Hand-over after the visit to a builder of moulding cells.

The cells lift bumpers and tanks out of large injection moulding machines. The arm stands beside the machine at platform level and works mostly below its own foot. They need a shelf-mounted six-axis industrial arm, delivered on its own pedestal. Volume is 400 a year, nearly all through cell builders like this one.

What it must do:
- Carry 210 kg at 3,305 mm reach to the wrist centre, with the load's centre of mass 300 mm in front of the tool flange, plus 40 kg of valves on the arm.
- Bring the wrist centre 1.5 m below the mounting face, and turn a full circle with no dead sector.
- Reach at least 90°/s on the first three axes and 120°/s on the wrist axes.
- Repeat within ±0.1 mm.

What it must fit:
- Mounting face 2,080 mm above the floor. Feet within 1,000 x 1,000 mm.
- Hall crane: 1,400 kg at most for the robot without its pedestal.
- Grippers to ISO 9409-1-160-6-M10.
- Our existing 400 V cabinet, which feeds six motors and their brakes, holds the stop circuit and expects the joint angles as digital data.

Conditions:
- Three shifts, release-agent mist and washing down: IP65, 5 to 45 °C.
- ISO 10218-1. The first three axes need mechanical stops that hold at full speed and load.
- Customers won't open gears on site. A worn wrist must be exchanged whole within one shift.

Money: works cost of 45,000 dollars with pedestal, without cabinet, and no more than 200,000 dollars for patterns and tools altogether.

We are a foundry and machine shop with a plate-welding bay. We cannot grind gear teeth, so whatever is designed must live without that.

The designer's answer:

**What the load asks of each joint**

The payload weighs 2,060 N. Stretched out, its lever about the shoulder is 1,350 + 1,225 + 240 + 300 = 3,115 mm, which gives 6.4 kN m. The valves add 0.7 and the robot's own links an estimated 6.2, so A2 must hold about 13.3 kN m. A3 sees 2,060 N x 1.765 m = 3.6 kN m, plus about 1.3 for valves, arm and wrist. A4 and A5 see 2,060 N x 0.54 m = 1.1 kN m. A1's drive lifts no weight, but must swing an estimated 6,000 kg m².

**Working below its own foot**

The column is long and low, with the shoulder 730 mm forward and 550 mm up. With the 1,350 mm link arm lowered by 70°, its middle line crosses mounting height 930 mm from A1 and its edge about 770 mm. The pedestal's top plate reaches 470 mm at its corners. A compact column with its shoulder 300 mm forward would bring that edge in to about 340 mm. The link arm hangs some 245 mm to the side, so it would pass 420 mm from A1 and strike the plate's corners.

The column's tail gives the counterbalance an anchor. Link arm and arm lie side by side, so the wrist stays in the plane of A1.

**Halving the load on A2**

Without help, A2 needs a drive for 13.3 kN m. A steel spring between tail and link arm would have to pull 28 to 41 kN over 393 mm. That stores about 25 kJ, or some 130 kg of wire at 700 MPa. I use a hydraulic cylinder against nitrogen instead; its three accumulators weigh 3.6 kg each.

Bore 60 and rod 28 leave 2,212 mm². The oil is charged to 126 bar with the link arm upright. With it level, 0.5 litre has moved and the pressure is about 155 bar: 34.3 kN on a 195 mm lever, or 6.7 kN m. A2 keeps 6.6 kN m against a rated 7.0, and no more than that with the link arm 20° higher or 40° lower. A 350 bar burst disc guards the accumulators.

**Drives and joint bearings**

Separate bearings and our own reduction gears would need ground teeth. I buy cycloidal reducers whose preloaded main bearings are also the joint. One 7.5 kW motor type serves A1 to A3 and one 3 kW type the wrist, with the sockets moved to the end on A6. That keeps buying and spares simple.

- A1: 190:1, rated 5.0 and peak 12.5 kN m. The peak gives about 2 rad/s².
- A2: 236:1, rated 7.0 kN m. The motor's 36 N m stall torque would give 8.5, so the reducer sets the limit.
- A3: 201:1, rated 4.9 kN m against about 4.9, so nothing is left over.
- A4 and A5: 171:1, rated 1.6 kN m against about 1.15 with the hand's own weight.
- A6: 109:1, rated 0.9 kN m, enough for a load 0.43 m off the flange axis.

**Keeping the wrist light and removable**

Two wrist motors stand on the arm's rear face and the third lies in its nose. Put a metre out at the wrist, the rear pair would add 2 x 90 N x 1.27 m = 0.23 kN m, more than A3 has to spare.

Their 733 mm shafts are 28 mm thick and whirl at about 6,100 rpm, against 3,990 in service. Carrying the motors' 19 mm through would bring whirling down to about 4,100. Jaw couplings without backlash plug together at both ends.

3:1 spur gears bring the drives onto the A4 line, where they run one inside the other. The gears are hobbed to size in tempered 42CrMo4 and not hardened afterwards, which leaves the teeth as cut. Bevel gears are bought hardened.

Eighteen M8 x 200 screws hold the whole wrist, with its oil and A6 motor. At 22 kN each on a 109.5 mm radius, a friction of 0.12 carries 5.2 kN m against A4's peak of 3.5.

**Castings for the money allowed**

Steel dies for parts this size would use up the tooling budget, and welded links would need stress relief and long jigs 400 times a year. Sand castings need only patterns and cores. They ask for 1.5° of draft, 3 mm of stock on machined faces, and chills or risers at heavy bosses.

Base, column, link arm, neck and swing housing are ductile iron for stiffness and stop loads. Arm and wrist housing are aluminium A356, since iron with the same walls would weigh 2.6 times as much far from the shoulder.

The pedestal is two bent shells of 10 mm plate, 700 mm across flats, between a 38 mm top plate and four 40 mm feet.

**Stops, including one for more than a full turn**

A1 turns ±185°, so a fixed block would bar part of the circle. A horn on the turning side pushes a pair of trailing dogs along curved slots, which end its travel at ±186.5°. An aluminium honeycomb between the dogs crushes at 40 MPa x 72 x 58 mm = 167 kN. Over 65 mm that takes 10.9 kJ. At 105°/s the robot would bring about ½ x 6,000 x 1.83² = 10 kJ, plus 0.6 in the motor's rotor, and a motor still pushing at the reducer's peak adds 12.5 kN m x 65/298 = 2.73 kJ. A honeycomb for those 13.3 kJ may ask for a stronger horn, dogs and plates. So the drive's speed limit holds A1 to 90°/s, or 2,850 rpm at the motor: ½ x 6,000 x 1.57² = 7.4 kJ, 0.44 in the rotor and 2.73 from its push make 10.6 kJ, with 3% in hand. A half turn takes some 0.15 s longer for it. Those 3% rest on an estimated inertia and on a torque limit in the drive, since the motor's own 108 N m would push with 20.5 kN m. So this stop isn't proved: the inertia must be worked out from the model, the limit set, and the honeycomb enlarged if the margin goes.

A2, A3 and A5 meet polyamide blocks 1.5° past their ranges. These also crush, because an elastic buffer would throw the arm back. Over some 20 mm of crushing, A3's motor, held to its reducer's peak, adds 12.25 kN m x 20/190 = 1.3 kJ to the loaded arm's 2.85, for which alone its blocks are sized, so they must take more, at a force that the arm's aluminium lug can bear.

**Cables and oil**

A cable loop round the outside of A1 at 300 mm radius would have to take up 1.9 m. The reducer is hollow instead, and the bundle hangs slack for 700 mm through its middle: 185° over 0.7 m is 264° a metre, on cable rated for 360. From the column's tail it runs forward to the link arm, through it and over A3.

Power and resolver plugs are coded differently. A board on the column reads six resolvers and sends the angles to the cabinet. Lip seals and O-rings close the oil rooms, with flange sealant at the joint between arm and wrist.

**Assembly and service**

The base, A1 reducer and column are joined first and bolted to the anchored pedestal with eight M24. The link arm follows, with the A2 and A3 reducers already on it, and then the arm. The wrist is built on a bench, where each bevel gear is shimmed, and goes on as one unit. The drive shafts slide in from the rear. The counterbalance is pinned in with the link arm nearly upright, then charged. Harness, the main axes' oil and zero setting come last.

**Check against the brief**

- 210 kg at 3,305 mm: to be tested. With the links' weights estimated, A2 has 6% in hand at 20 °C but only about 1% at 5 °C, where the nitrogen pushes less. A3 has nothing in hand. The weights must first be worked out from the model; unless they come out lower, A3 needs a stronger reducer, and so does A2 if they come out higher.
- Wrist 1.5 m below the mounting face: met, 1.94 m.
- Full circle: met, ±185°.
- Speed: met, 90°/s on the slowest main axis, A1, with nothing to spare, and 140°/s on the slowest wrist axis.
- Repeatability: to be tested.
- Mounting height: met, 2,080 mm. Feet: met, 896 mm square.
- Robot mass: to be tested; 1,266 kg is expected. Three M20 threads take lifting eyes.
- Gripper face: met, six M10 on 160 mm, with a 100 mm bore and a 10 mm pin hole. 400 V cabinet: not shown; its data must be compared with peaks of 64 A on A1 to A3 and 24 A on A4 to A6, 1.2 A a brake, and angles over RS-485.
- Three shifts: not shown; the life of reducers, bearings and gears must be worked out for the cell's cycle.
- IP65: to be tested. Temperature: to be tested; a fast, hot stroke should stay below 300 bar.
- ISO 10218-1: not met yet; the A2 and A3 stops in the model that follows must be sized anew and A1's proved before release, then all are to be tested.
- Wrist exchange in a shift: to be tested.
- Works cost and tooling: not costed; quotes must settle both. Sand castings, shared motor types, bought reducers and unground gears serve them.

Weak spots, of which I accept only the first:
- After a crash the crushed part is renewed and the axis zeroed again.
- A full A2 crash ends at an estimated 520 kN, with 238 MPa in the column's lug, close to the yield of a soft ductile iron. On its 248 mm lever that is 129 kN m. At the rear end of the range, the side force of the slowed arm adds some 80 kN m at floor level. Each anchor of the worst foot may then see about 50 kN, so the floor must be proved. A2's stop must take the loaded arm and its motor's push at a lower force, which lug and anchors bear safely.
- The link arm may keep a shrinkage void of about 10 cm³ in a plain outer wall, clear of threads. A riser or chill must close it, or a strength sum allow for it.
- The cable loop over A2 has only about 55 mm to spare, and must be tried from stop to stop and lengthened if it pulls.

design.py (build123d, millimetres) builds the pieces and their assembly, and ends with product, the parts list, where each made piece names the folder of its shop programs. Its other words: bodies: what moves as one, the first standing still; joins: how the copies of a body hold; joints: a tree, each at 0 in the pose drawn; stops: copies that meet at the end of a range; loops: pins that close a linkage; couples: gears, screws, belts and cables; followers: pushed along until they touch; cables: drawn only; order: each copy with the way it comes from, and how far; show: about six seconds of the product at work; stands: false if it is held, hung or bolted down; mounted: what a wall, door or bench holds; pushed: stays until it is moved on; slings: cloth or cord fast to two bodies; yearly: how many are made in a year; spec: the ratings, loads, sizes and flows of such a product; drives: what moves each axis; tools: tool points with their payload; tolerances: datums, sizes and fits that matter, by piece. Part 1 of 5:

FILE: design.py
"""Shelf-mounted six-axis robot, 210 kg at 3305 mm reach, on its pedestal."""
import math
from functools import cache
from typing import NamedTuple

from build123d import *


# ---------------------------------------------------------------- Axes and pose
PEDESTAL_H = 2080
A2_X, A2_Z = 730, 550           # shoulder, from the middle of the base face
LINK = 1350                     # A2 to A3, for the reach of 3305
ARM_Z, ARM_X = 115, 1220        # wrist centre, from A3
HAND = 240                      # wrist centre to flange face
POSE_A1, POSE_A2, POSE_A3 = 60, -100, 91
RANGE_A1, RANGE_A2, RANGE_A3 = (-185, 185), (-120, 70), (-120, 168)
RANGE_A4, RANGE_A5, RANGE_A6 = (-350, 350), (-122.5, 122.5), (-350, 350)
OVERRUN = 1.5                   # from each end of the range of A1, A2, A3 and A5 to its stop

# ---------------------------------------------------------------- Shop sizes
STOCK = 3                       # on cast faces that are machined
DRAFT = math.tan(math.radians(1.5))
LEAD_IN = 0.8                   # chamfer on bores and spigots
SLIP, PILOT_PLAY = 0.04, 0.18   # taken off a shaft that slips in, and off a large spigot
DOWEL_D, DOWEL_L = 8, 20        # ISO 2338, half in each piece
DIAMOND_LAND, DIAMOND_PLAY = 1.6, 0.06  # a dowel beside a pilot has its free half relieved to two lands, as on DIN 6321 C
SHEAR_D, SHEAR_L, SHEAR_IN = 10, 30, 16  # ISO 8734, hardened, and how deep it is pressed in
PRESS, BEARING_FIT = 0.02, 0.01  # interference of a pressed piece, and of a k5 bearing seat
PITCH = {3: 0.5, 4: 0.7, 5: 0.8, 6: 1, 8: 1.25, 10: 1.5, 12: 1.75, 16: 2, 20: 2.5, 24: 3}
CLEAR = {3: 3.4, 4: 4.5, 5: 5.5, 6: 6.6, 8: 9, 10: 11, 12: 13.5, 16: 17.5, 20: 22, 24: 25}
CAP_HEAD = {3: (5.5, 2.5), 4: (7, 3), 5: (8.5, 4), 6: (10, 5), 8: (13, 6), 10: (16, 8), 12: (18, 10), 16: (24, 14)}  # ISO 4762: head, key
HEX_HEAD = {10: (16, 6.4), 24: (36, 15)}  # ISO 4017: flats, height
COUNTERBORE = {4: 8, 5: 10, 6: 11, 8: 14, 10: 18, 12: 20}
X, Y, Z = Vector(1, 0, 0), Vector(0, 1, 0), Vector(0, 0, 1)
CUT = Mode.SUBTRACT


# ---------------------------------------------------------------- Sketches and features
def at(origin, out, x_dir=None):
    """A plane whose normal points out of the metal."""
    return Plane(origin, x_dir or (Y if abs(Vector(out).X) > 0.9 else X), out)


def polar(r, angle):
    return r * math.cos(math.radians(angle)), r * math.sin(math.radians(angle))


def evenly(count, start=0):
    return [start + 360 * k / count for k in range(count)]


def on_circle(d, angles):
    return [polar(d / 2, a) for a in angles]


def in_side(r, angle, y=0):
    """A point in the side view of a link, so far from its joint."""
    return Vector(polar(r, angle)[0], y, polar(r, angle)[1])


def both_sides(half):
    """The points of an outline that is symmetric about X, from those on one side."""
    return [*half, *[(x, -y, *r) for x, y, *r in half[::-1]]]


def corners_of(w, h):
    return [(w / 2, h / 2), (-w / 2, h / 2), (-w / 2, -h / 2), (w / 2, -h / 2)]


def outline(points, plane=Plane.XY):
    """A polygon; a third number rounds that corner."""
    with BuildSketch(plane) as sketch:
        Polygon(*[p[:2] for p in points], align=None)
        for p in points:
            if len(p) > 2 and p[2]:
                fillet(sketch.vertices().sort_by_distance((*p[:2], 0))[0], p[2])
    return sketch.sketch


def disc(d, plane=Plane.XY, spots=((0, 0),)):
    with BuildSketch(plane) as sketch:
        with Locations(*spots):
            Circle(d / 2)
    return sketch.sketch


def oblong(w, h, r, plane=Plane.XY):
    with BuildSketch(plane) as sketch:
        if r >= min(w, h) / 2:
            SlotOverall(w, h)
        elif r:
            RectangleRounded(w, h, r)
        else:
            Rectangle(w, h)
    return sketch.sketch


def hexagon(flats, plane=Plane.XY):
    return outline(on_circle(flats / math.cos(math.pi / 6), evenly(6)), plane)


def clipped_square(side, corner):
    """A square with its corners cut off."""
    a, b = side / 2, side / 2 - corner
    return [(a, b), (b, a), (-b, a), (-a, b), (-a, -b), (-b, -a), (b, -a), (a, -b)]


def spin(profile, plane=Plane.XY, mode=Mode.ADD):
    """Revolves (radius, height) points about the plane's normal."""
    revolve(outline(profile, Plane(plane.origin, plane.x_dir, -plane.y_dir)), Axis(plane.origin, plane.z_dir), mode=mode)


def ring(inner, outer, z0, z1, c=0):
    """The profile of a ring or, without a bore, a pin; c chamfers its outer edges."""
    a, b = inner / 2, outer / 2
    return [(a, z0), (b - c, z0), (b, z0 + c), (b, z1 - c), (b - c, z1), (a, z1)] if c else [(a, z0), (b, z0), (b, z1), (a, z1)]


def grooves(r, *cuts):
    """The points of a profile for grooves (radius, from, to) in a face of radius r."""
    return [p for floor, z0, z1 in cuts for p in ((r, z0), (floor, z0), (floor, z1), (r, z1))]


def boss(plane, d, depth, slope=12, mode=Mode.ADD):
    """A round cast boss that widens from its top, on the plane, down into the wall."""
    spin([(0, 0), (0, -depth), (d / 2 + depth * math.tan(math.radians(slope)), -depth), (d / 2, 0)], plane, mode)


def pad(plane, w, h, r, depth, slope=8):
    """An oblong cast pad that widens from its top, on the plane, down into the wall."""
    grow = depth * math.tan(math.radians(slope))
    loft([oblong(w, h, r, plane), oblong(w + 2 * grow, h + 2 * grow, r + grow, plane.offset(-depth))])


class Flat(NamedTuple):
    """An open face, w by h, that is milled down to its plane."""
    name: str
    face: Plane
    w: float
    h: float
    stock: float = STOCK + 3


class Seat(NamedTuple):
    """A round recess or bore. cored: what is open already; island: what is left standing; above: metal over the face."""
    name: str
    face: Plane
    d: float
    depth: float
    cored: float = 0
    chamfer: float = LEAD_IN
    island: float = 0
    above: float = 0


class Pocket(NamedTuple):
    """An oblong recess, window or keyseat with corners of radius r."""
    name: str
    face: Plane
    w: float
    h: float
    r: float
    depth: float
    above: float = 0


class Groove(NamedTuple):
    """A circlip's groove in a bore. The face is its flank toward the mouth."""
    name: str
    face: Plane
    bore: float
    d: float
    width: float


class Holes(NamedTuple):
    """kind: drilled, reamed or tapped. sink: a counterbore's diameter and depth."""
    name: str
    face: Plane
    spots: list
    d: float
    depth: float
    kind: str = "drilled"
    through: bool = False
    sink: tuple = ()
    above: float = 0
    fine: float = 0
    point: float = 140

    @property
    def pitch(self):
        return self.fine or PITCH[self.d]

    @property
    def drill(self):
        return {"tapped": lambda: round(self.d - self.pitch + 0.01, 1), "reamed": lambda: round(self.d - 0.3, 1), "drilled": lambda: self.d}[self.kind]()

    @property
    def drill_depth(self):
        return self.depth + (0 if self.through or self.kind == "drilled" else 0.5 if self.kind == "reamed" else math.ceil(2.5 * self.pitch))

    @property
    def threads(self):
        ends = [[list(self.face.from_local_coords((*s, z))) for z in (0, -self.depth)] for s in self.spots]
        return [{"male": False, "d": self.d, "pitch": self.pitch, "from": a, "to": b} for a, b in ends]


class Bolts(NamedTuple):
    """Screws through one piece into another. joint: the face between the two, looking toward the heads."""
    name: str
    joint: Plane
    spots: list
    size: int
    grip: float
    length: int
    sunk: float = 0

    def placed(self, place):
        return self._replace(joint=Plane(place * self.joint.location))

    def only(self, picks):
        return self._replace(spots=[self.spots[k] for k in picks])

    def without(self, picks):
        return self._replace(spots=[s for k, s in enumerate(self.spots) if k not in picks])

    def through(self, thickness, length):
        """Longer screws, which also hold a piece under their heads."""
        return self._replace(grip=self.grip + thickness, length=length)

    @property
    def tapped(self):
        return Holes(self.name, self.joint, self.spots, self.size, math.ceil(self.length - self.grip + 1.5 * PITCH[self.size]), "tapped")

    @property
    def clear(self):
        sink = (COUNTERBORE[self.size], self.sunk) if self.sunk else ()
        return Holes(self.name, self.joint.offset(self.grip + self.sunk), self.spots, CLEAR[self.size], self.grip + self.sunk, through=True, sink=sink)

    @property
    def heads(self):
        return [self.joint.location * Pos(*s, self.grip) for s in self.spots]


def cutters(cut):
    """The room that a machined feature takes out."""
    with BuildPart() as tool:
        if isinstance(cut, Flat):
            extrude(oblong(cut.w, cut.h, 0), cut.stock)
        elif isinstance(cut, Pocket):
            extrude(oblong(cut.w, cut.h, cut.r, Plane.XY.offset(cut.above)), -cut.depth - cut.above)
        elif isinstance(cut, Groove):
            extrude(disc(cut.d), -cut.width)
        elif isinstance(cut, Seat):
            r, c, inner = cut.d / 2, cut.chamfer, cut.island / 2
            mouth = [(r, -c), (r + c, 0), (inner, 0)] if c else [(r, cut.above), (inner, cut.above)]
            spin([(inner, -cut.depth), (r, -cut.depth), *mouth])
        else:
            r, core, deep = cut.d / 2, cut.drill / 2, cut.drill_depth
            mouth = [(cut.sink[0] / 2, cut.above), (cut.sink[0] / 2, -cut.sink[1]), (r, -cut.sink[1])] if cut.sink else [(r, cut.above)]
            step = [(core, -cut.depth), (core, -deep)] if deep > cut.depth else []
            spin([(0, cut.above), *mouth, (r, -cut.depth), *step, (0, -deep - (0 if cut.through else core / math.tan(math.radians(cut.point / 2))))])
    return [tool.part.moved(cut.face.location * Pos(*s)) for s in getattr(cut, "spots", [(0, 0)])]


def machine(*cuts):
    """Open faces first, then seats and holes."""
    for batch in [[cut] for cut in cuts if isinstance(cut, Flat)] + [[cut for cut in cuts if not isinstance(cut, Flat)]]:
        add([tool for cut in batch for tool in cutters(cut)], mode=CUT, clean=False)


# ---------------------------------------------------------------- Sculpted bodies
def blend(rows, count):
    """Rows at even steps, on curves that pass through the given ones and never overshoot them."""
    steps = [math.hypot(b[0] - a[0], max(abs(v - u) for u, v in zip(a[1:3], b[1:3]))) for a, b in zip(rows, rows[1:])]
    rates = [[(v - u) / h for u, v in zip(a, b)] for a, b, h in zip(rows, rows[1:], steps)]
    slopes = [rates[0], *([2 * p * q / (p + q) if p * q > 0 else 0 for p, q in zip(a, b)] for a, b in zip(rates, rates[1:])), rates[-1]]
    out = []
    for i in range(count):
        s, k = i * sum(steps) / (count - 1), 0
        while k < len(steps) - 1 and s > steps[k]:
            s, k = s - steps[k], k + 1
        t, h = s / steps[k], steps[k]
        out.append([(1 + 2 * t) * (1 - t) ** 2 * a + t * (1 - t) ** 2 * h * p + t * t * (3 - 2 * t) * b + t * t * (t - 1) * h * q
                    for a, b, p, q in zip(rows[k], rows[k + 1], slopes[k], slopes[k + 1])])
    return out


def section(x, corners):
    """A face across X through corners (y, z, blend): flat facets with soft creases between them."""
    points = [Vector(x, y, z) for y, z, _ in corners]
    ends = []
    for k, (p, (_, _, r)) in enumerate(zip(points, corners)):
        legs = points[k - 1] - p, points[(k + 1) % len(points)] - p
        ends.append([p + leg.normalized() * ((r ** -6 + (0.48 * leg.length) ** -6) ** (-1 / 6) if r else 0) for leg in legs])
    edges = []
    for k, (p, (a, b)) in enumerate(zip(points, ends)):
        if corners[k][2]:
            edges.append(Edge.make_bezier(a, p, b))
        edges.append(Edge.make_line(b, ends[(k + 1) % len(points)][0]))
    return Face(Wire(edges))


def sculpt(rows, shape, count, mode=Mode.ADD):
    """Lofts along X through rows; shape turns a row's sizes into the corners of its section."""
    loft([section(row[0], shape(*row[1:])) for row in blend(rows, count)], mode=mode)


def draft_ends(x0, x1, parting):
    """Leans both ends of a body that is parted across Y."""
    reach = 400
    lean = DRAFT * reach
    ends = [(x0, 0), (x0 + lean, -reach), (x1 - lean, -reach), (x1, 0), (x1 - lean, reach), (x0 + lean, reach)]
    extrude(outline(ends, at((0, parting, 0), Z)), 1000, both=True, mode=Mode.INTERSECT)


def box_section(z0, z1, y0, y1, r):
    return [(y1, z1, r), (y0, z1, r), (y0, z0, r), (y1, z0, r)]


def egg(tip, tip_r, r, plane):
    """A circle of radius r drawn out to a round point at x = tip."""
    with BuildSketch(plane) as sketch:
        way = math.copysign(1, tip)
        with BuildLine():
            ThreePointArc((0, r), (-way * r, 0), (0, -r))
            Bezier((0, -r), (0.45 * tip, -r), (tip, -2.2 * tip_r), (tip, 0))
            Bezier((tip, 0), (tip, 2.2 * tip_r), (0.45 * tip, r), (0, r))
        make_face()
    return sketch.sketch


# ---------------------------------------------------------------- Gears and keys
BACKLASH, SPUR_BACKLASH = 0.1, 0.04  # off each tooth of a bought gear, and of the wrist's spur gears
KEYS = {5: (5, 3), 6: (6, 3.5), 8: (7, 4)}  # DIN 6885, by width: height, depth in the shaft


def tooth_flank(module, teeth, backlash=BACKLASH):
    """An involute of 20 degrees from root to tip, as radii and the tooth's half angles there."""
    pitch_r = module * teeth / 2
    base, tip, root = pitch_r * math.cos(math.radians(20)), pitch_r + module, pitch_r - 1.25 * module
    roll = lambda r: math.sqrt(max(r * r / base ** 2 - 1, 0)) - math.acos(min(base / r, 1))
    return [(r, math.degrees((math.pi * module / 2 - backlash) / (2 * pitch_r) + roll(pitch_r) - roll(r))) for r in (root + (tip - root) * k / 6 for k in range(7))]


def gear_outline(module, teeth, plane=Plane.XY, backlash=BACKLASH):
    """The first tooth lies on +X."""
    flank = tooth_flank(module, teeth, backlash)
    (root, at_root), (tip, at_tip) = flank[0], flank[-1]
    with BuildLine() as tooth:
        Spline([polar(r, -half) for r, half in flank])
        ThreePointArc(polar(tip, -at_tip), (tip, 0), polar(tip, at_tip))
        Spline([polar(r, half) for r, half in flank[::-1]])
        ThreePointArc(polar(root, at_root), polar(root, 180 / teeth), polar(root, 360 / teeth - at_root))
    return plane * Face(Wire([edge.rotate(Axis.Z, a) for a in evenly(teeth) for edge in tooth.edges()]))


def key_top(d, width):
    """From the axis to the floor of a hub's keyway."""
    return d / 2 + KEYS[width][0] - KEYS[width][1] + 0.3


def keyway(d, width, z0, z1):
    extrude(oblong(key_top(d, width), width, 0, at((key_top(d, width) / 2, 0, z0), Z)), z1 - z0, mode=CUT)


def keyseat(d, width, length, z):
    return Pocket("keyseat", at((d / 2, 0, z), X, Z), length, width, width / 2, KEYS[width][1], 1)


def key_place(seat):
    return seat.face.offset(-seat.depth).location


def fitted_key(d, width, length, z):
    """The key that comes in a bought shaft."""
    extrude(oblong(length, width - SLIP, width / 2, at((d / 2 - 2, 0, z), X, Z)), 2 + KEYS[width][0] - KEYS[width][1])


# ---------------------------------------------------------------- Standard parts
@cache
def make_cap_screw(size, length):
    head, key = CAP_HEAD[size]
    with BuildPart() as screw:
        spin([(0, -length), (size / 2 - 0.5, -length), (size / 2, 0.5 - length), (size / 2, 0), (head / 2, 0), (head / 2, 0.9 * size), (head / 2 - 0.1 * size, size), (0, size)])
        extrude(hexagon(key, Plane.XY.offset(size)), -0.55 * size, mode=CUT)
    return screw.part


def make_hex_bolt(size, length):
    flats, height = HEX_HEAD[size]
    with BuildPart() as bolt:
        extrude(hexagon(flats), height)
        spin([(0, 0), (flats, 0), (flats, height - 0.3 * flats), (flats / 2, height), (0, height)], mode=Mode.INTERSECT)
        spin([(0, -length), (size / 2 - 0.6, -length), (size / 2, 0.6 - length), (size / 2, 0), (0, 0)])
    return bolt.part


def make_nut():
    """ISO 4032 M8."""
    with BuildPart() as nut:
        extrude(hexagon(13), 6.8)
        extrude(disc(8), 6.8, mode=CUT)
    return nut.part


def make_turned(profile):
    with BuildPart() as part:
        spin(profile)
    return part.part


def make_key(seat):
    with BuildPart() as key:
        extrude(oblong(seat.w, seat.h, seat.r), KEYS[seat.h][0])
    return key.part


class Circlip(NamedTuple):
    """DIN 471 on a shaft, or DIN 472 in a bore, of diameter d. groove, slot: the diameter and the width of its groove."""
    d: int
    thickness: float
    width: float
    groove: float
    slot: float


def make_circlip(clip):
    # It is drawn of even width, without its eyes
    inner = clip.groove - 2 * clip.width * (clip.groove > clip.d)
    with BuildPart() as circlip:
        spin(ring(inner, inner + 2 * clip.width, 0, clip.thickness))
        extrude(oblong(clip.d, clip.d / 6, 0, at((clip.d / 2, 0, 0), Z)), clip.thickness, mode=CUT)
    return circlip.part


def make_oring(bore, cord):
    with BuildPart() as oring:
        Torus((bore + cord) / 2, cord / 2)
    return oring.part


CORD, THIN_CORD, SQUEEZED = 3, 2, 0.8  # O-rings, and what their grooves leave of their height


def face_groove(bore, cord, plane=Plane.XY):
    spin(ring(bore - 0.6, bore + 2.5 * cord, -SQUEEZED * cord, 0), plane, CUT)


def in_groove(place, cord):
    return place * Pos(0, 0, -SQUEEZED * cord / 2)


def cord_rebate(face, w, h, r):
    return Pocket("seal rebate", face, w, h, r, SQUEEZED * THIN_CORD)


def make_laid_oring(rebate):
    """An O-ring that lies along the wall of an oblong rebate."""
    inset = THIN_CORD / 2 + 0.1
    path = oblong(rebate.w - 2 * inset, rebate.h - 2 * inset, rebate.r - inset).wire()
    with BuildPart() as oring:
        sweep(disc(THIN_CORD, Plane(path @ 0, z_dir=path % 0)), path)
    return oring.part


# Each bearing is drawn as two rings, without balls or rollers
BEARINGS = {"6008": (40, 68, 15), "6201": (12, 32, 10), "6202": (15, 35, 11), "6205": (25, 52, 15), "6804": (20, 32, 7), "6902": (15, 28, 7), "6910": (50, 72, 12), "22208": (40, 80, 23), "NUP2208": (40, 80, 23)}


def housing_bore(number):
    """An N7 seat for the outer ring."""
    return BEARINGS[number][1] - BEARING_FIT


def make_bearing_ring(number, inner):
    """The inner ring, or the outer one with its balls and seals."""
    bore, outside, width = BEARINGS[number]
    land = bore + 0.32 * (outside - bore)
    with BuildPart() as bearing:
        if inner:
            spin([(bore / 2, 0), (land / 2, 0), (land / 2, 0.3 * width), (land / 2 - 0.8, width / 2), (land / 2, 0.7 * width), (land / 2, width), (bore / 2, width)])
        else:
            a, b, seal = land / 2 + 0.03, outside / 2, outside / 2 - 0.13 * (outside - bore)
            spin([(a, 0.5), (seal, 0.5), (seal, 0), (b - 0.3, 0), (b, 0.3), (b, width - 0.3), (b - 0.3, width), (seal, width), (seal, width - 0.5), (a, width - 0.5),
                  (a, 0.7 * width), (a - 0.8, width / 2), (a, 0.3 * width)])
    return bearing.part


def make_lip_seal(shaft, outside, width):
    a, b = shaft / 2, outside / 2
    return make_turned([(a, 0.5 * width), (a + 0.3 * (b - a), 0), (b, 0), (b, width), (b - 0.3 * (b - a), width), (b - 0.3 * (b - a), 0.3 * width), (a + 0.4 * (b - a), 0.3 * width), (a + 0.4 * (b - a), 0.8 * width), (a, 0.8 * width)])


PLUG_D, PLUG_PITCH, PLUG_L = 16, 1.5, 8  # the plugs' taper is not drawn


def oil_port(name, origin, out, wall, x_dir=None):
    return Holes(name, at(origin, out, x_dir), [(0, 0)], PLUG_D, wall, "tapped", True, above=8, fine=PLUG_PITCH)


def plug_recess(port):
    """The sunk ring round a plug in an outside face."""
    return Holes("plug recess", port.face, [(0, 0)], 22, 0.5, above=port.above, point=118)


def make_drain_valve():
    with BuildPart() as valve:
        extrude(hexagon(22, Plane.XY.offset(2)), 10)
        spin([(0, -10), (PLUG_D / 2, -10), (PLUG_D / 2, 16), (9.5, 16), (9.5, 34), (7.5, 36), (0, 36)])
        extrude(disc(8), -10, mode=CUT)
    return valve.part


def make_oil_plug():
    with BuildPart() as plug:
        spin(ring(0, PLUG_D, -PLUG_L, 0, 0.6))
        extrude(hexagon(8), -5, mode=CUT)
    return plug.part


def dowel_hole(place, pressed=False):
    """In the piece under the place's XY plane, where the dowel is pressed, or in the one above it, which slips over it."""
    return Holes("dowel hole", Plane(place if pressed else place * Rot(180, 0, 0)), [(0, 0)], DOWEL_D, DOWEL_L / 2 + (0 if pressed else 1), "reamed")


def make_diamond_pin():
    """It clocks a piece that a pilot centres: its lands, at both ends of X, bear only across the line to the pilot."""
    r, head, half, c = (DOWEL_D + PRESS) / 2, (DOWEL_D - DIAMOND_PLAY) / 2, DOWEL_L / 2, 0.8
    with BuildPart() as pin:
        spin([(0, -half), (r - c, -half), (r, c - half), (r, 0), (head, 0), (head, half - c), (head - c, half), (0, half)])
        for s in (1, -1):
            extrude(outline([(-r, s * DIAMOND_LAND / 2), (0, s * (r - 1)), (r, s * DIAMOND_LAND / 2), (r, s * (r + 1)), (-r, s * (r + 1))]), half, mode=CUT)
    return pin.part


def across(place, pilot):
    """The place, turned so that its X lies across the line to the pilot's axis."""
    normal = Plane(place).z_dir
    return Plane(place.position, normal.cross(place.position - pilot.position), normal).location


def shear_holes(face, spots, thickness=0):
    """For a stop's shear pins: through its plate or, without a thickness, in the piece that they are pressed into."""
    return Holes("shear pins", face, spots, SHEAR_D if thickness else SHEAR_D - PRESS, thickness or SHEAR_IN, "reamed", bool(thickness))


def stud_hole(name, origin, out, x_dir=None):
    """The M8 hole of a cable clamp, buffer or zero cartridge."""
    return Holes(name, at(origin, out, x_dir), [(0, 0)], 8, STUD + 3, "tapped", above=2, point=118)


STUD = 10
CLAMP_BORE, SMALL_CLAMP_BORE, CLAMP_RISE = 45, 27, 40
TIE_BORE, SMALL_TIE_BORE = 40, 24  # drawn into the sheaths


def make_cable_clamp(bore):
    with BuildPart() as clamp:
        spin(ring(0, 8, -STUD, 0, 0.5))
        extrude(hexagon(17), CLAMP_RISE - bore / 2 - 1)
        spin(ring(bore, bore + 5, -9, 9), at((0, 0, CLAMP_RISE), X))
        extrude(oblong(16, 10, 2, Plane.XY.offset(CLAMP_RISE + bore / 2 + 1)), 9)
    return clamp.part


def make_cable_tie(bore, width):
    with BuildPart() as tie:
        spin(ring(bore, bore + 3, -width / 2, width / 2))
        extrude(oblong(8, width, 1, at((bore / 2 + 0.5, 0, 0), X)), 4)
    return tie.part


# The stops of A1, A2, A3 and A5 take an overrun at full speed by crushing. What has been crushed is then renewed, and the axis mastered again
BUFFER, SMALL_BUFFER, WRIST_BUFFER = (42, 36), (20, 44, 36), (35, 15)


def make_buffer(d, length):
    return make_turned([(0, -STUD), (4, -STUD), (4, 0), (d / 2, 0, d / 14), (d / 2, length, d / 6), (0, length)])


def make_wrist_buffer(d, length):
    return make_turned([(0, -STUD), (4, -STUD), (4, 0), (d / 2, 0), (d / 2, length, 1), (0, length)])


def make_small_buffer(w, h, length):
    with BuildPart() as block:
        extrude(oblong(w, h, 3), length)
        spin(ring(0, 8, -STUD, 0))
    return block.part


def lug_outline(inner, outer, half, length, grow, plane):
    """A cast lug between two radii, flat against two buffers of that length whose seats stand so many degrees to each side of the plane's x."""
    flank = [Vector(r, grow - length).rotate(Axis.Z, half) for r in (inner - grow, outer + grow)]
    return outline(both_sides([(p.X, p.Y, 4) for p in flank]), plane)


# An axis is mastered where a probe on its cartridge finds the feeler deepest in the reference notch of the next link
FEELER_L, LONG_FEELER_L = 20, 98


def cartridge_hole(origin, out, lug):
    return stud_hole("zero cartridge", origin, out)._replace(depth=lug, through=True)


def reference_notch(origin, out):
    return Holes("reference notch", at(origin, out), [(0, 0)], 5, 1, above=2, point=118)


def make_cartridge(feeler):
    # The feeler is drawn as one with the body, where its spring holds it back
    with BuildPart() as cartridge:
        spin([(0, -feeler), (0.5, -feeler), (2, 2 - feeler), (2, -STUD), (4, -STUD), (4, 0), (10, 0), (10, 10), (8, 12), (8, 18), (6, 20), (0, 20)])
    return cartridge.part


LUG_T = 2


def make_earth_lug():
    with BuildPart() as lug:
        spin(ring(6.4, 12, 0, LUG_T))
        extrude(oblong(12, 6, 0, at((11, 0, 0), Z)), LUG_T)
    return lug.part


def earth_screw(face):
    return Bolts("earth screw", face, [(0, 0)], 6, LUG_T, 8)


GLAND_D, GLAND_PITCH, GLAND_BORE = 20, 1.5, 14


def make_gland():
    with BuildPart() as gland:
        extrude(hexagon(24), 5)
        spin([(0, -7), (GLAND_D / 2, -7), (GLAND_D / 2, 5), (11, 5), (11, 18), (9, 22), (0, 22)])
        extrude(disc(GLAND_BORE), 30, both=True, mode=CUT)
    return gland.part


def make_blanking_plug():
    with BuildPart() as plug:
        extrude(hexagon(24), 4)
        spin(ring(0, GLAND_D, -7, 0))
    return plug.part


# ---------------------------------------------------------------- Servo motors: flange face on z = 0, shaft up
class Motor(NamedTuple):
    side: int
    tail_side: int      # of the brake and resolver housing
    stator_l: int
    length: int
    flange_t: int
    pilot: int
    pcd: int
    screw: int
    shaft: int
    shaft_l: int
    key: int
    rotor: int

    def bolts(self, place):
        return Bolts("motor screws", Plane(place * Rot(180, 0, 0)), on_circle(self.pcd, evenly(4, 45)), self.screw, self.flange_t, {12: 35, 8: 25}[self.screw])

    def short_threads(self, place):
        """For a wall that must stay shut behind them: they end 1 past the screws."""
        bolts = self.bolts(place)
        return bolts.tapped._replace(depth=bolts.length - bolts.grip + 1, point=118)

    def sockets(self):
        """The power and the resolver socket, on the +Y side, each looking along its plug."""
        if self.side > 150:
            return [at((18, self.tail_side / 2 + 26, -self.stator_l - 26), -X, Y), at((-4, self.tail_side / 2 + 20, 36 - self.length), -X, Y)]
        return [at((x, self.tail_side / 2 + 20, 68 - self.length), Z, Y) for x in (-20, 20)]


MAIN_MOTOR = Motor(174, 146, 150, 260, 16, 114.3, 200, 12, 32, 58, 8, 104)
WRIST_MOTOR = Motor(108, 106, 140, 235, 10, 95, 115, 8, 19, 28, 6, 62)
MAIN_FLANGE_SEAL, WRIST_FLANGE_SEAL = (120, CORD), (98, THIN_CORD)
M23, M40, PLUG_IN = (20, 28, 52), (34, 46, 72), 12  # round plugs: spigot, nut, length
POWER_CODE, SIGNAL_CODE = CODES = ((0,), 4), ((-60, 60), 2)  # the angles and the width of a plug's ribs: neither kind enters the other's socket
CODE_RIB, CODE_PLAY, JOURNAL_PLAY = 1.2, 0.2, 0.05


def coding(code, spigot, mouth=Plane.XY, mode=Mode.ADD):
    """The ribs on a plug's spigot or, cut, their grooves in its socket."""
    (angles, width), play = code, CODE_PLAY * (mode == CUT)
    for a in angles:
        extrude(oblong(2 * CODE_RIB + play, width + play, 0, Plane(mouth.location * Rot(0, 0, a) * Pos(spigot / 2, 0))), -PLUG_IN, mode=mode)


def end_sockets(m):
    return [at((0, y, -m.length - 16), -Z, X) for y in (-16, 16)]


def make_motor_housing(m, seal, side_sockets=True):
    notch = m.pcd / 2 * math.sqrt(0.5) - CAP_HEAD[m.screw][0] / 2 - 2
    a, back, journal = m.side / 2, 14 - m.length, m.shaft / 2 + 3 + JOURNAL_PLAY
    quarter = [(a, notch - 4), (a - 4, notch), (notch + 3, notch), (notch, notch + 3), (notch, a - 4), (notch - 4, a)]
    with BuildPart() as housing:
        extrude(outline(clipped_square(m.side, m.side / 22)), -m.flange_t)
        extrude(outline([tuple(Vector(p).rotate(Axis.Z, turn))[:2] for turn in evenly(4) for p in quarter]), -m.stator_l)
        extrude(outline(clipped_square(m.tail_side, m.tail_side - 2 * notch - 4), Plane.XY.offset(-m.stator_l)), back + m.stator_l)
        spin([(0, back), (0, -m.length), (0.24 * m.tail_side, -m.length), (0.42 * m.tail_side, back - 4), (0.42 * m.tail_side, back)])
        spin(ring(0, m.pilot - SLIP, -1, 2.5, 0.6))
        for socket, (bore, nut, _), code in zip(m.sockets() if side_sockets else end_sockets(m), (M40 if m is MAIN_MOTOR else M23, M23), CODES):
            if side_sockets:
                extrude(oblong(nut + 8, nut - 2, 4, socket.offset(-12).shift_origin(socket.from_local_coords((-5, 0, -12)))), -26)
            spin(ring(0, nut - 2, -PLUG_IN - 10, 0), socket)
            spin(ring(0, bore, -PLUG_IN, 0), socket, CUT)
            coding(code, bore, socket, CUT)
        r = m.rotor / 2
        spin([(0, 4), (journal, 4), (journal, -24), (r + 0.7, -24), (r + 0.7, 14 - m.stator_l), (journal, 14 - m.stator_l), (journal, -m.stator_l - 4),
              (r, -m.stator_l - 4), (r, -m.stator_l - 44), (0.6 * r, -m.stator_l - 44), (0.6 * r, back + 6), (0, back + 6)], mode=CUT)
        face_groove(*seal)
        machine(m.bolts(Location()).clear)
    return housing.part


def make_motor_rotor(m):
    journal, back = m.shaft / 2 + 3, 22 - m.length
    with BuildPart() as rotor:
        spin([(0, back), (journal - 3, back), (journal - 3, -m.stator_l - 4), (journal, -m.stator_l - 4), (journal, 14.05 - m.stator_l), (journal + 5, 14.05 - m.stator_l), (journal + 5, 22 - m.stator_l),
              (m.rotor / 2, 22 - m.stator_l), (m.rotor / 2, -32), (journal + 5, -32), (journal + 5, -24.05), (journal, -24.05), (journal, 3), (m.shaft / 2, 3),
              (m.shaft / 2, m.shaft_l - 1), (m.shaft / 2 - 1, m.shaft_l), (0, m.shaft_l)])
        fitted_key(m.shaft, m.key, m.shaft_l - 8, m.shaft_l / 2 + 2)
    return rotor.part


def make_motor_brake(m):
    return make_turned(ring(m.shaft + 1, m.rotor, -m.stator_l - 44, -m.stator_l - 6))


def make_motor_resolver(m):
    return make_turned(ring(m.shaft + 1, 0.6 * m.rotor, 22 - m.length, -m.stator_l - 50))


def make_motor_plug(spigot, nut, length, code):
    r = nut / 2
    with BuildPart() as plug:
        spin([(0, -PLUG_IN), (spigot / 2, -PLUG_IN), (spigot / 2, 0), (r, 0), (r, 16), (r - 2.5, 18), (r - 2.5, length - 14), (spigot / 2, length - 12), (spigot / 2, length), (7, length), (7, length - 22), (0, length - 22)])
        coding(code, spigot)
    return plug.part


BULKHEAD_D, BULKHEAD_PITCH, BULKHEAD_END = 25, 1.5, 22


def make_bulkhead_socket(code):
    """Takes an M23 plug on each side of a plate."""
    with BuildPart() as socket:
        extrude(hexagon(30), 5)
        spin(ring(0, BULKHEAD_D, -BULKHEAD_END, BULKHEAD_END, 0.8))
        for out in (Z, -Z):
            mouth = at(out * BULKHEAD_END, out)
            spin(ring(0, M23[0], -PLUG_IN, 0), mouth, CUT)
            coding(code, M23[0], mouth, CUT)
    return socket.part


# ---------------------------------------------------------------- Cycloidal reducers: output face on z = 0, body below
# An end shield covers the back of these carriers, where no anvil reaches: each one's pin is pressed into its link, and slips into the carrier
SHIELDED = {"A2": "Rotating column-1", "A4": "Neck-1", "A5": "Neck-1"}


class Reducer(NamedTuple):
    name: str
    face: int           # diameters of the carrier, of its spigot and of its bore
    spigot: int
    bore: int
    nose: int           # diameters of the case, from the output end back
    flange: int
    body: int
    gap: int            # depths of the case's end, of both sides of its flange, and of its back
    top: int
    seat: int
    length: int
    case: tuple         # screws: circle, angles, size, length
    output: tuple       # screws: circle, angles, size, grip, length, counterbore
    pins: tuple         # dowels: in the carrier, in the case
    from_behind: bool = False

    @property
    def case_bolts(self):
        pcd, angles, size, length = self.case
        if self.from_behind:
            return Bolts("reducer case screws", at((0, 0, -self.top), -Z), on_circle(pcd, angles), size, self.seat - self.top - size - 1, length, size + 1)
        return Bolts("reducer case screws", at((0, 0, -self.seat), Z), on_circle(pcd, angles), size, self.seat - self.top, length)

    @property
    def output_bolts(self):
        pcd, angles, *screw = self.output
        return Bolts("reducer output screws", Plane.XY, on_circle(pcd, angles), *screw)

    @property
    def dowels(self):
        """Their places in the carrier's face and in the case's flange, each looking out of the piece that it is pressed into."""
        return [Pos(*self.pins[0]) * Rot(180 * (self.name in SHIELDED), 0, 0), *[Pos(*s, -self.seat) * Rot(180, 0, 0) for s in self.pins[1:]]]

    @property
    def ball(self):
        return round(self.face / 18)

    @property
    def races(self):
        """Radius and heights of the two main bearings."""
        return self.face / 2 - 1, (-self.gap - 10 - self.ball / 2, 3 + self.ball / 2 - self.length)

    @property
    def seal(self):
        return self.face, self.face + round(0.55 * (self.nose - self.face)), 7

    @property
    def oring(self):
        """Bore, cord and height of the O-ring on the case's pilot."""
        return (self.nose if self.from_behind else self.body) - 4.8, 3, 6 - self.top if self.from_behind else -self.seat - 6


A1 = Reducer("A1", 410, 160, 110, 436, 490, 430, 10, 42, 132, 142, (462, evenly(18, 10), 16, 110), (320, evenly(18), 16, 30, 55), ((120, 0), (-231, 0)))
A2 = Reducer("A2", 310, 130, 52, 350, 404, 342, 4, 31, 71, 136, (376, evenly(36, 5), 12, 60), (264, evenly(20, 9), 16, 30, 55), ((102, 0), (-188, 0)))
A3 = Reducer("A3", 242, 130, 52, 272, 326, 268, 3, 43, 66, 114, (300, evenly(30), 10, 40), (212, [q + a for q in evenly(4) for a in (-19.8, -6.6, 6.6, 19.8)], 12, 30, 50), (polar(88, 22), polar(150, 6)))
A4 = Reducer("A4", 184, 80, 56, 202, 238, 198, 3, 42, 61, 97, (219, [a for a in evenly(24, 7.5) if abs(a - 270) > 10], 8, 35), (162, evenly(16, 11.25), 10, 18, 35), ((0, 60), (0, -109.5)))
A5 = Reducer("A5", 180, 80, 58, 204, 250, 200, 4, 62, 80, 86, (232, evenly(20, 9), 8, 25), (156, [s * a for s in (1, -1) for a in range(45, 121, 15)], 10, 20, 35), (polar(72, 160),), True)
A6 = Reducer("A6", 156, 0, 30, 176, 208, 170, 19, 30, 48, 70, (192, evenly(24, 7.5), 6, 30), (128, evenly(12, 15), 10, 13, 25, 11), ((64, 0), (0, -96)))
DRAIN_R, DRAIN_ANGLE, A2_OIL_R = 120, 130, 102
A1_DRAIN = polar(DRAIN_R, DRAIN_ANGLE)
# Where oil reaches a carrier's face: the ways through it, and the centre and bore of the O-ring round them
OIL_WAYS = {"A1": [A1_DRAIN], "A2": [(0, A2_OIL_R), (0, -A2_OIL_R)]}
FACE_SEALS = {"A1": (A1_DRAIN, 22), "A2": ((0, 0), 232), "A3": ((0, 0), 136), "A4": ((0, 0), 88), "A5": ((0, 0), 88)}
DOME_SEAL_Z = -A5.seat - 3.4
A5_WEEP_HOLES = [Holes("weep hole", at((*polar(A5.flange / 2, a), 4 - A5.seat), (*polar(1, a), 0), Z), [(0, 0)], 5, 5, through=True, above=1) for a in A5.case[1] if abs(a % 180 - 90) > 20]  # they drain the counterbores
RACE_PLAY, SHIELD_T = 0.03, 5
A1_NOTCHES, A1_NOTCH_W, A1_NOTCH_H = evenly(18), 32, 44
# The lugs on the cases that carry a reference notch: angle, outer radius, width, height of the end
ZERO_LUGS = {"A2": (0, 190, 10, -A2.gap), "A4": (-90, 117, 16, -A4.gap), "A6": (90, 102, 8, -17)}
A2_ZERO_Z, A4_ZERO_R = -10, 110
CASE_NOTCHES = {"A2": reference_notch((ZERO_LUGS["A2"][1], 0, A2_ZERO_Z), X), "A4": reference_notch((0, -A4_ZERO_R, -A4.gap), Z), "A6": reference_notch((0, ZERO_LUGS["A6"][1], -21), Y)}


def race_grooves(u):
    r, heights = u.races
    for z in heights:
        with Locations((0, 0, z)):
            Torus(r, u.ball / 2 + RACE_PLAY, mode=CUT)


def make_reducer_case(u, *holes):
    inner, (_, seal, lip), (groove, _, z) = u.face / 2 + 1, u.seal, u.oring
    nose, body = (u.nose - PILOT_PLAY * u.from_behind) / 2, (u.body - PILOT_PLAY) / 2
    with BuildPart() as case:
        spin([(seal / 2, -u.gap), (nose - 1, -u.gap), (nose, -u.gap - 1), (nose, -u.top), (u.flange / 2 - 1, -u.top), (u.flange / 2, -u.top - 1), (u.flange / 2, 1 - u.seat), (u.flange / 2 - 1, -u.seat),
              (body, -u.seat), (body, 1 - u.length), (body - 1, -u.length), (inner, -u.length), (inner, -u.gap - lip), (seal / 2, -u.gap - lip)])
        spin(ring(groove, u.flange + 2, z - 2, z + 2) if u.from_behind else ring(groove, u.body + 2, z - 2, z + 2), mode=CUT)
        race_grooves(u)
        if u is A1:
            for a in A1_NOTCHES:
                extrude(oblong(40, A1_NOTCH_W, 5, Plane.XY.offset(-u.top).rotated((0, 0, a)).shift_origin((*polar(nose + 22, a), -u.top))), -A1_NOTCH_H, mode=CUT)
        if u is A5:
            spin(ring(u.body - 2 * SQUEEZED * THIN_CORD, u.body + 2, DOME_SEAL_Z - 1.4, DOME_SEAL_Z + 1.4), mode=CUT)
        if u.name in SHIELDED:  # the end shield that carries the input
            spin(ring(u.bore, u.face + 4, -u.length - SHIELD_T, -u.length))
        if u.name in ZERO_LUGS:
            a, r, w, end = ZERO_LUGS[u.name]
            extrude(oblong(r - nose + 2, w, 0, at((*polar((r + nose - 2) / 2, a), end), Z, (*polar(1, a), 0))), -u.top - end)
            machine(CASE_NOTCHES[u.name])
        machine(u.case_bolts.clear, *holes, *[dowel_hole(p, True) for p in u.dowels[1:]])
    return case.part


def make_reducer_carrier(u):
    r, core, back = u.face / 2, u.face / 2 - 3, 1 - u.length
    mouth = [(u.bore / 2, 4), (u.spigot / 2 - 0.8, 4), ((u.spigot - SLIP) / 2, 3.2), ((u.spigot - SLIP) / 2, 0)] if u.spigot else [(0, -12), (0, 0)]
    with BuildPart() as carrier:
        spin([*mouth, (r - 0.8, 0), (r - SLIP / 2, -0.8), (r - SLIP / 2, -u.gap - 8), (core, -u.gap - 8), (core, back), (u.bore / 2, back), *([] if u.spigot else [(u.bore / 2, -12)])])
        race_grooves(u)
        if u.name in FACE_SEALS:
            spot, bore = FACE_SEALS[u.name]
            face_groove(bore, CORD, at((*spot, 0), Z))
        machine(u.output_bolts.tapped, dowel_hole(u.dowels[0], u.name not in SHIELDED), Holes("oil ways", Plane.XY, OIL_WAYS.get(u.name, []), 10, u.length, through=True))
    return carrier.part


def make_main_bearing(u):
    """One row of balls in its cage."""
    with BuildPart() as row:
        Torus(u.races[0], u.ball / 2)
    return row.part


def make_input_gear(reach, teeth=0):
    """Sits on a main motor's shaft and ends in the sun pinion: cut with its teeth or, inside a reducer, a plain head."""
    m = MAIN_MOTOR
    bore, head = m.shaft / 2, [(20, reach)] if teeth else [(20, reach - 24), (25, reach - 24), (25, reach)]
    with BuildPart() as gear:
        spin([(bore, 3), (24, 3), (25, 4), (25, m.shaft_l + 8), (20, m.shaft_l + 10), *head, (0, reach), (0, m.shaft_l + 1), (bore, m.shaft_l + 1)])
        keyway(m.shaft, m.key, 3, m.shaft_l)
        if teeth:
            extrude(gear_outline(A1_MODULE, teeth, Plane.XY.offset(reach)), -A1_GEAR_W - 2)
    return gear.part


# ---------------------------------------------------------------- Pedestal
SHELL_FLATS, SHELL_CORNER, SHELL_T, SHELL_BEND = 700, 128, 10, 20
SHELL_FRONT = (SHELL_FLATS - SHELL_CORNER) * math.sqrt(0.5)
ARCH_W, ARCH_H, ARCH_R = 250, 72, 35
FOOT_T, TOP_T = 40, 38
SHELL_H = PEDESTAL_H - FOOT_T - TOP_T
FOOT = [(448, 112), (448, 377), (377, 448), (112, 448), (112, 318), (215, 318), (318, 215), (318, 112)]
ANCHORS = [(412, 258), (412, 356), (356, 412), (258, 412)]  # they are drawn only down to the floor
ANCHOR_HOLES = Holes("anchor holes", Plane.XY.offset(FOOT_T), ANCHORS, CLEAR[16], FOOT_T, through=True)
JACK_HOLE = Holes("levelling thread", Plane.XY.offset(FOOT_T), [(335, 335)], 20, FOOT_T, "tapped", True)
TOP_PLATE, TOP_HOLE, TOP_MARK = clipped_square(836, 200), 300, 12
BASE_T, BASE_WASHER = 28, 4
BASE_BOLTS = Bolts("base bolts", Plane.XY, corners_of(660, 470) + corners_of(470, 660), 24, BASE_T + BASE_WASHER, 65)
BASE_PINS, PIN_D, PIN_L, PIN_SHANK = [(0, 330), (0, -330)], 20, 18, 12  # DIN 6321: one round pin and one sword pin
TOP_CUTS = [Flat("robot face", Plane.XY, 840, 840, 2.5),
            BASE_BOLTS.tapped._replace(depth=TOP_T, through=True),
            Holes("locating pins", Plane.XY, BASE_PINS, PIN_SHANK, TOP_T, "reamed", True)]


def make_locating_pin(sword=False):
    """The sword pin bears only across the line of the two."""
    r, shank = (PIN_D - SLIP) / 2, (PIN_SHANK + PRESS) / 2
    with BuildPart() as pin:
        spin([(0, -14), (shank - 0.5, -14), (shank, -12), (shank, 0), (r, 0), (r, PIN_L - 6), (r - 1.6, PIN_L), (0, PIN_L)])
        if sword:
            for s in (1, -1):
                extrude(outline([(-r - 2, s), (0, s * (r - 2)), (r + 2, s), (r + 2, s * (r + 2)), (-r - 2, s * (r + 2))]), PIN_L, mode=CUT)
    return pin.part


def shell_line(inset):
    """Half of the column's outline, so far inside its skin. The seams lie in the narrow facets at the sides."""
    a, b = SHELL_FRONT - inset, SHELL_CORNER * math.sqrt(0.5) - inset * math.tan(math.pi / 8)
    r = SHELL_BEND + SHELL_T - inset
    return [(0, -a), (b, -a, r), (a, -b, r), (a, b, r), (b, a, r), (0, a)]

def make_pedestal_shell():
    with BuildPart() as shell:
        extrude(outline(shell_line(0) + shell_line(SHELL_T)[::-1]), SHELL_H)
        for turn in (-45, 45):
            extrude(oblong(ARCH_W, 2 * ARCH_H, ARCH_R, Plane.YZ.rotated((0, 0, turn))), SHELL_FLATS, mode=CUT)
    return shell.part


def foot_outline():
    return outline([(*p, 6) for p in FOOT])


def make_pedestal_foot():
    with BuildPart() as foot:
        extrude(foot_outline(), FOOT_T)
        machine(ANCHOR_HOLES, JACK_HOLE)
    return foot.part


def top_blank():
    front = TOP_PLATE[0][0]
    with BuildSketch() as blank:
        add(outline([(*p, 20) for p in TOP_PLATE] + [(front, -TOP_MARK / 2 - 2), (front - TOP_MARK / 2, 0, 4), (front, TOP_MARK / 2 + 2)]))
        Circle(TOP_HOLE / 2, mode=CUT)
    return blank.sketch


def make_pedestal_top():
    with BuildPart() as top:
        extrude(top_blank(), -TOP_T)
        machine(*TOP_CUTS)
    return top.part


# ---------------------------------------------------------------- Base: front toward +X
BASE_H, BASE_SIDE, BASE_CORNER, BASE_WEB = 230, 754, 150, 20
BELL = [(300, BASE_WEB), (258, 52), (226, 112), (208, 175), (202, BASE_H + STOCK)]
BELL_WALL, BASE_ROOF = 16, A1.output[3]
PANEL_X, PANEL_Z, PANEL_W, PANEL_H, PANEL_T = -385, 112, 220, 160, 4  # connector housing
PANEL_FACE = at((PANEL_X, 0, PANEL_Z), -X)
PANEL_BOLTS = Bolts("panel screws", PANEL_FACE, corners_of(PANEL_W - 22, PANEL_H - 22) + [(0, PANEL_H / 2 - 11), (0, 11 - PANEL_H / 2)], 6, PANEL_T, 16)
A1_ON_BASE = at((0, 0, BASE_H), -Z).location
TUBE_D, TUBE_BORE, TUBE_TOP, TUBE_FLANGE, TUBE_FLANGE_T = 90, 80, 446, 150, 8
TUBE_BOLTS = Bolts("tube screws", Plane.XY.offset(4), on_circle(132, evenly(4, 45)), 6, TUBE_FLANGE_T, 20)
# A1's oil runs down through its carrier, and out through the base's roof to a valve that takes a hose
THROAT_R = 204
BASE_PORT = oil_port("A1 drain", (*polar(THROAT_R, -DRAIN_ANGLE), BASE_H - BASE_ROOF / 2), (*polar(1, -DRAIN_ANGLE), 0), 13, Z)._replace(through=False, above=3)
DRAIN_WAYS = [Holes("drain way", BASE_PORT.face, [(0, 0)], 10, THROAT_R - DRAIN_R, above=3, point=118), Holes("drain way", at((0, 0, BASE_H), Z), [polar(DRAIN_R, -DRAIN_ANGLE)], 10, BASE_ROOF / 2 + 5, point=118)]
BASE_EARTH = earth_screw(at((-70, 90, BASE_H - BASE_ROOF), -Z))
WINDOW_W, WINDOW_H, HOUSING_TOP = PANEL_W - 44, PANEL_H - 44, PANEL_Z + PANEL_H / 2
# A1 turns more than once round, so its stop's horn pushes a pair of trailing dogs along the curved slots of two plates, whose ends hold it just past the range
DOG_R, DOG_HALF, HORN_HALF = 298, 12, 5
DOG_SWING = RANGE_A1[1] + OVERRUN - 180 + HORN_HALF + DOG_HALF
DOG_W, DOG_T, TONGUE_W, DOG_PLAY, DOG_PLATE_T, DOG_GAP = 72, 15, 29, 0.8, 15, 62
DOG_FACE, DOG_PAD_X, DOG_PAD_W, DOG_PAD_H = at((0, 0, 216), Z, -X), 316, 132, 212
DOG_PAD = Plane(DOG_FACE.location * Pos(DOG_PAD_X, 0))
DOG_BOLTS = Bolts("dog plate screws", DOG_FACE, both_sides([(358, 54), (350, 91)]), 16, 2 * DOG_PLATE_T + DOG_GAP, 120)
DOG_PINS = shear_holes(DOG_FACE, both_sides([(327, 24), (322, 70)]))
# The bracket with A1's reference notch has its own dowelled foot on the base, and touches no part of the stop
ZERO_X, ZERO_FOOT_W, ZERO_FOOT_H, BRACKET_T = 362, 40, 66, 12
ZERO_FACE = Plane(DOG_FACE.location * Pos(ZERO_X, 0))
ZERO_SPOTS = corners_of(20, 42)
ZERO_BOLTS, ZERO_DOWELS = Bolts("zero foot screws", ZERO_FACE, ZERO_SPOTS[::2], 8, BRACKET_T, 25), [ZERO_FACE.location * Pos(*s) for s in ZERO_SPOTS[1::2]]
BASE_CUTS = [Flat("floor face", at((0, 0, 0), -Z), BASE_SIDE + 24, BASE_SIDE + 6, STOCK + 1),
             Seat("screw face", at((0, 0, BASE_H - BASE_ROOF), -Z), 352, 0, 150, 0, above=STOCK + 1),
             Seat("reducer face", at((0, 0, BASE_H), Z), 412, 0, 150, 0, above=STOCK + 2),
             Seat("reducer pilot", at((0, 0, BASE_H), Z), A1.spigot, BASE_ROOF, 150),
             A1.output_bolts.placed(A1_ON_BASE).clear._replace(face=at((0, 0, BASE_H), Z)),
             Holes("base bolts", Plane.XY.offset(BASE_T), BASE_BOLTS.spots, CLEAR[24], BASE_T, through=True, sink=(48, 0), above=STOCK + 1),
             Holes("locating pins", at((0, 0, 0), -Z), BASE_PINS, PIN_D, BASE_WEB, "reamed", True),
             Flat("dog plate face", DOG_PAD, DOG_PAD_W + 12, DOG_PAD_H + 16, STOCK + 1), DOG_BOLTS.tapped, DOG_PINS, ZERO_BOLTS.tapped, *[dowel_hole(p, True) for p in ZERO_DOWELS],
             dowel_hole(A1_ON_BASE * A1.dowels[0]), PANEL_BOLTS.tapped, *DRAIN_WAYS, BASE_PORT, BASE_EARTH.tapped]


def bell(points, floor):
    with BuildSketch(Plane.XZ) as sketch:
        with BuildLine():
            Spline(points)
            Polyline(points[-1], (0, points[-1][1]), (0, floor), (points[0][0], floor), points[0])
        make_face()
    return sketch.sketch


@cache
def base_skin():
    with BuildPart() as skin:
        extrude(outline([(*p, 40) for p in clipped_square(BASE_SIDE, BASE_CORNER - 40)], Plane.XY.offset(-STOCK)), BASE_WEB + STOCK, taper=3)
        revolve(bell(BELL, 0), Axis.Z)
        for turn in evenly(4, 45):
            pad(at((*polar(565 / math.sqrt(2), turn), BASE_T + STOCK), Z, (*polar(1, turn + 90), 0)), 200, 66, 32, BASE_T - 10)
        extrude(outline([(PANEL_W / 2 + 4, -STOCK), (PANEL_W / 2, HOUSING_TOP, 8), (-PANEL_W / 2, HOUSING_TOP, 8), (-PANEL_W / 2 - 4, -STOCK)], at((PANEL_X, 0, 0), X)), 240)
        pad(DOG_PAD.offset(STOCK), DOG_PAD_W, DOG_PAD_H, 10, 40, 2)
    return skin.part


@cache
def base_core():
    inside = [(r - BELL_WALL * f, z) for (r, z), f in zip(BELL[1:4], (1.5, 1.2, 1))]
    with BuildPart() as core:
        revolve(bell([(268, 6), *inside, (188, BASE_H - BASE_ROOF - STOCK)], -40), Axis.Z)
        extrude(disc(150, Plane.XY.offset(100)), BASE_H - 60)
        extrude(oblong(WINDOW_W, WINDOW_H, 15, PANEL_FACE.offset(40)), -290)
    return core.part


def make_base():
    with BuildPart() as base:
        add(base_skin())
        add(base_core(), mode=CUT)
        machine(*BASE_CUTS)
    return base.part


# Han 24 B and Han 6 B housings for rear mounting: place, hood, flange, screw pattern. Their back shells are potted, so nothing live lies open in the base, which drains downward.
# Sockets, panel and clamp belong to the harness, which is drawn in and out through the base's window with all its plugs on
POWER_SOCKET, DATA_SOCKET = PANEL_SOCKETS = ((0, 27), (120, 43), (144, 54), (130, 32)), ((0, -29), (60, 43), (84, 54), (70, 32))
SOCKET_T, BACK_SHELL, HOOD_H, HOOD_PLAY = 6, 46, 28, 0.6
EARTH_SPOT = (-66, -30)


def socket_bolts(socket):
    (x, y), _, _, screws = socket
    return Bolts("socket screws", Plane.XY, [(x + u, y + v) for u, v in corners_of(*screws)], 4, PANEL_T, 10)


def socket_threads(socket):
    return socket_bolts(socket).tapped._replace(depth=SOCKET_T, through=True)


PANEL_HOLES = [*[socket_bolts(s).clear for s in PANEL_SOCKETS], Holes("earth thread", Plane.XY.offset(PANEL_T), [EARTH_SPOT], 8, PANEL_T, "tapped", True)]


def panel_blank():
    with BuildSketch() as blank:
        RectangleRounded(PANEL_W, PANEL_H, 8)
        with Locations(*PANEL_BOLTS.spots):
            Circle(CLEAR[PANEL_BOLTS.size] / 2, mode=CUT)
        for spot, (w, h), _, _ in PANEL_SOCKETS:
            with Locations(spot):
                RectangleRounded(w + HOOD_PLAY, h + HOOD_PLAY, 5, mode=CUT)
    return blank.sketch


def make_connector_panel():
    with BuildPart() as panel:
        extrude(panel_blank(), PANEL_T)
        machine(*PANEL_HOLES)
    return panel.part


def make_socket(socket):
    spot, (w, h), flange, _ = socket
    face = at((*spot, 0), Z)
    with BuildPart() as housing:
        extrude(oblong(*flange, 3, face), -SOCKET_T)
        extrude(oblong(w, h, 5, face), PANEL_T + HOOD_H)
        extrude(oblong(w - 9, h - 9, 3, face), PANEL_T - BACK_SHELL)
        extrude(oblong(w - 8, h - 8, 3, face.offset(PANEL_T + HOOD_H)), -16, mode=CUT)
        machine(socket_threads(socket))
    return housing.part


CLAMP_ARM_L, CLAMP_ARM_W, CLAMP_ARM_T = 175, 36, 10  # it reaches from the panel into the base
CLAMP_ARM_FACE = at((PANEL_X + CLAMP_ARM_L / 2, 58, 134), -Y)
BASE_CLAMP = Holes("clamp thread", Plane.XY.offset(CLAMP_ARM_T), [(CLAMP_ARM_L / 2 - 15, 0)], 8, CLAMP_ARM_T, "tapped", True)


def clamp_arm_blank():
    return outline(both_sides([(-CLAMP_ARM_L / 2, CLAMP_ARM_W / 2), (CLAMP_ARM_L / 2, CLAMP_ARM_W / 2, 12)]))


def make_clamp_arm():
    with BuildPart() as arm:
        extrude(clamp_arm_blank(), CLAMP_ARM_T)
        machine(BASE_CLAMP)
    return arm.part


TUBE_END, TUBE_SPIGOT_R, TUBE_GROOVE_R = BASE_H - TUBE_TOP, (A1.bore - SLIP) / 2, A1.bore / 2 - SQUEEZED * CORD
CABLE_TUBE = [(TUBE_BORE / 2 + 2, 4 + TUBE_FLANGE_T), (TUBE_FLANGE / 2 - 1, 4 + TUBE_FLANGE_T), (TUBE_FLANGE / 2, 3 + TUBE_FLANGE_T), (TUBE_FLANGE / 2, 4), (TUBE_SPIGOT_R, 4), (TUBE_SPIGOT_R, 1), (TUBE_GROOVE_R, 1),
              (TUBE_GROOVE_R, -3), (TUBE_SPIGOT_R, -3), (TUBE_SPIGOT_R, -6), (A1.bore / 2 - 1, -7), (TUBE_D / 2, -7), (TUBE_D / 2, TUBE_END + 2), (TUBE_D / 2 - 1, TUBE_END), (TUBE_BORE / 2 + 2, TUBE_END), (TUBE_BORE / 2, TUBE_END + 2), (TUBE_BORE / 2, 2 + TUBE_FLANGE_T)]


TUBE_LINER = [(TUBE_BORE / 2 - 2.5, -110), (TUBE_BORE / 2 - 0.5, -110), (TUBE_BORE / 2, -108), (TUBE_BORE / 2, 0), (TUBE_BORE / 2 + 3.5, 0), (TUBE_BORE / 2 + 3.5, 6), (TUBE_BORE / 2 - 2.5, 6, 5)]  # one in each end


def make_a1_carrier():
    with BuildPart() as carrier:
        add(make_reducer_carrier(A1))
        spin(ring(A1.bore, A1.bore + 20, -A1.length + 30, -A1.length + 42), mode=CUT)
        machine(TUBE_BOLTS.tapped)
    return carrier.part


A1_MODULE, A1_TEETH, A1_PINION, A1_GEAR_W, A1_GEAR_Z = 2.5, 100, 20, 22, 376
A1_MOTOR_X, A1_MOTOR_Z = A1_MODULE * (A1_TEETH + A1_PINION) / 2, 475


def make_a1_centre_gear():
    top = BASE_H - A1_GEAR_Z
    with BuildPart() as gear:
        extrude(gear_outline(A1_MODULE, A1_TEETH, Plane.XY.offset(top)), -A1_GEAR_W)
        spin(ring(0, A1.bore - 0.1, top, -A1.length + 42))
        spin(ring(0, A1.bore + 19, -A1.length + 30.05, -A1.length + 41.95))
        extrude(disc(TUBE_D + 4), -200, mode=CUT)
    return gear.part


# The honeycomb between the dogs stops the robot, stretched out and loaded, by crushing.
# Two teeth of the stop stand in the case's notches, and four shear pins key the lower dog plate to the base
STOP_T, STOP_TIP, STOP_SCREWS = 20, 322, (0, 1, 16, 17)
STOP_BOLTS = A1.case_bolts.only(STOP_SCREWS).through(STOP_T, 130)
STOP_HOLES = STOP_BOLTS.clear._replace(depth=STOP_T)
TOOTH_R, TOOTH_L, TOOTH_H, TOOTH_PLAY = 237, 22, 15, 0.2
STOP_TEETH = [at((*polar(TOOTH_R, a), -A1.top - TOOTH_H), -Z, (*polar(1, a), 0)) for a in (A1_NOTCHES[2], A1_NOTCHES[-2])]


def sector(inner, outer, half):
    """Part of a ring, so many degrees to each side of +X."""
    with BuildSketch() as band:
        Circle(outer)
        add(outline([(0, 0), polar(2 * outer, -half), polar(2 * outer, half)]), mode=Mode.INTERSECT)
        Circle(inner, mode=CUT)
    return band.sketch


def segment(inner, outer, half, horn):
    """A stop's outline: a sector with a horn."""
    with BuildSketch() as blank:
        add(sector(inner, outer, half))
        add(outline(both_sides(horn)))
        Circle(inner, mode=CUT)
    return blank.sketch


def a1_stop_blank():
    return segment(A1.nose / 2 + 1, 250, 46, [(225, -70), (*polar(254, -HORN_HALF), 10), (*polar(STOP_TIP, -HORN_HALF), 10)])


def stop_tooth(face):
    return oblong(TOOTH_L, A1_NOTCH_W - TOOTH_PLAY, 2, face)


def make_a1_stop():
    with BuildPart() as stop:
        extrude(Pos(0, 0, -A1.top) * a1_stop_blank(), STOP_T)
        for face in STOP_TEETH:
            extrude(stop_tooth(face), -TOOTH_H)
        machine(STOP_HOLES)
    return stop.part


DOG_H, DOG_PLATE_R, DOG_PLATE_HALF = DOG_GAP - DOG_PLAY, DOG_PAD_X - DOG_PAD_W / 2, 40
DOG_PLATE_HOLES = [DOG_BOLTS._replace(joint=Plane.XY, grip=DOG_PLATE_T).clear, shear_holes(Plane.XY.offset(DOG_PLATE_T), DOG_PINS.spots, DOG_PLATE_T)]
DOG_SPACER = ring(CLEAR[DOG_BOLTS.size], 36, 0, DOG_GAP, 0.5)


def dog_blank():
    """A tongue above and one below run in the slots."""
    tip = DOG_H / 2 + DOG_PLATE_T - 1
    half = [(DOG_W / 2, DOG_H / 2, 3), (TONGUE_W / 2, DOG_H / 2), (TONGUE_W / 2, tip, 2)]
    return outline(both_sides(half + [(-x, *rest) for x, *rest in half[::-1]]))


def make_trailing_dog():
    with BuildPart() as dog:
        extrude(dog_blank(), DOG_T)
    return dog.part
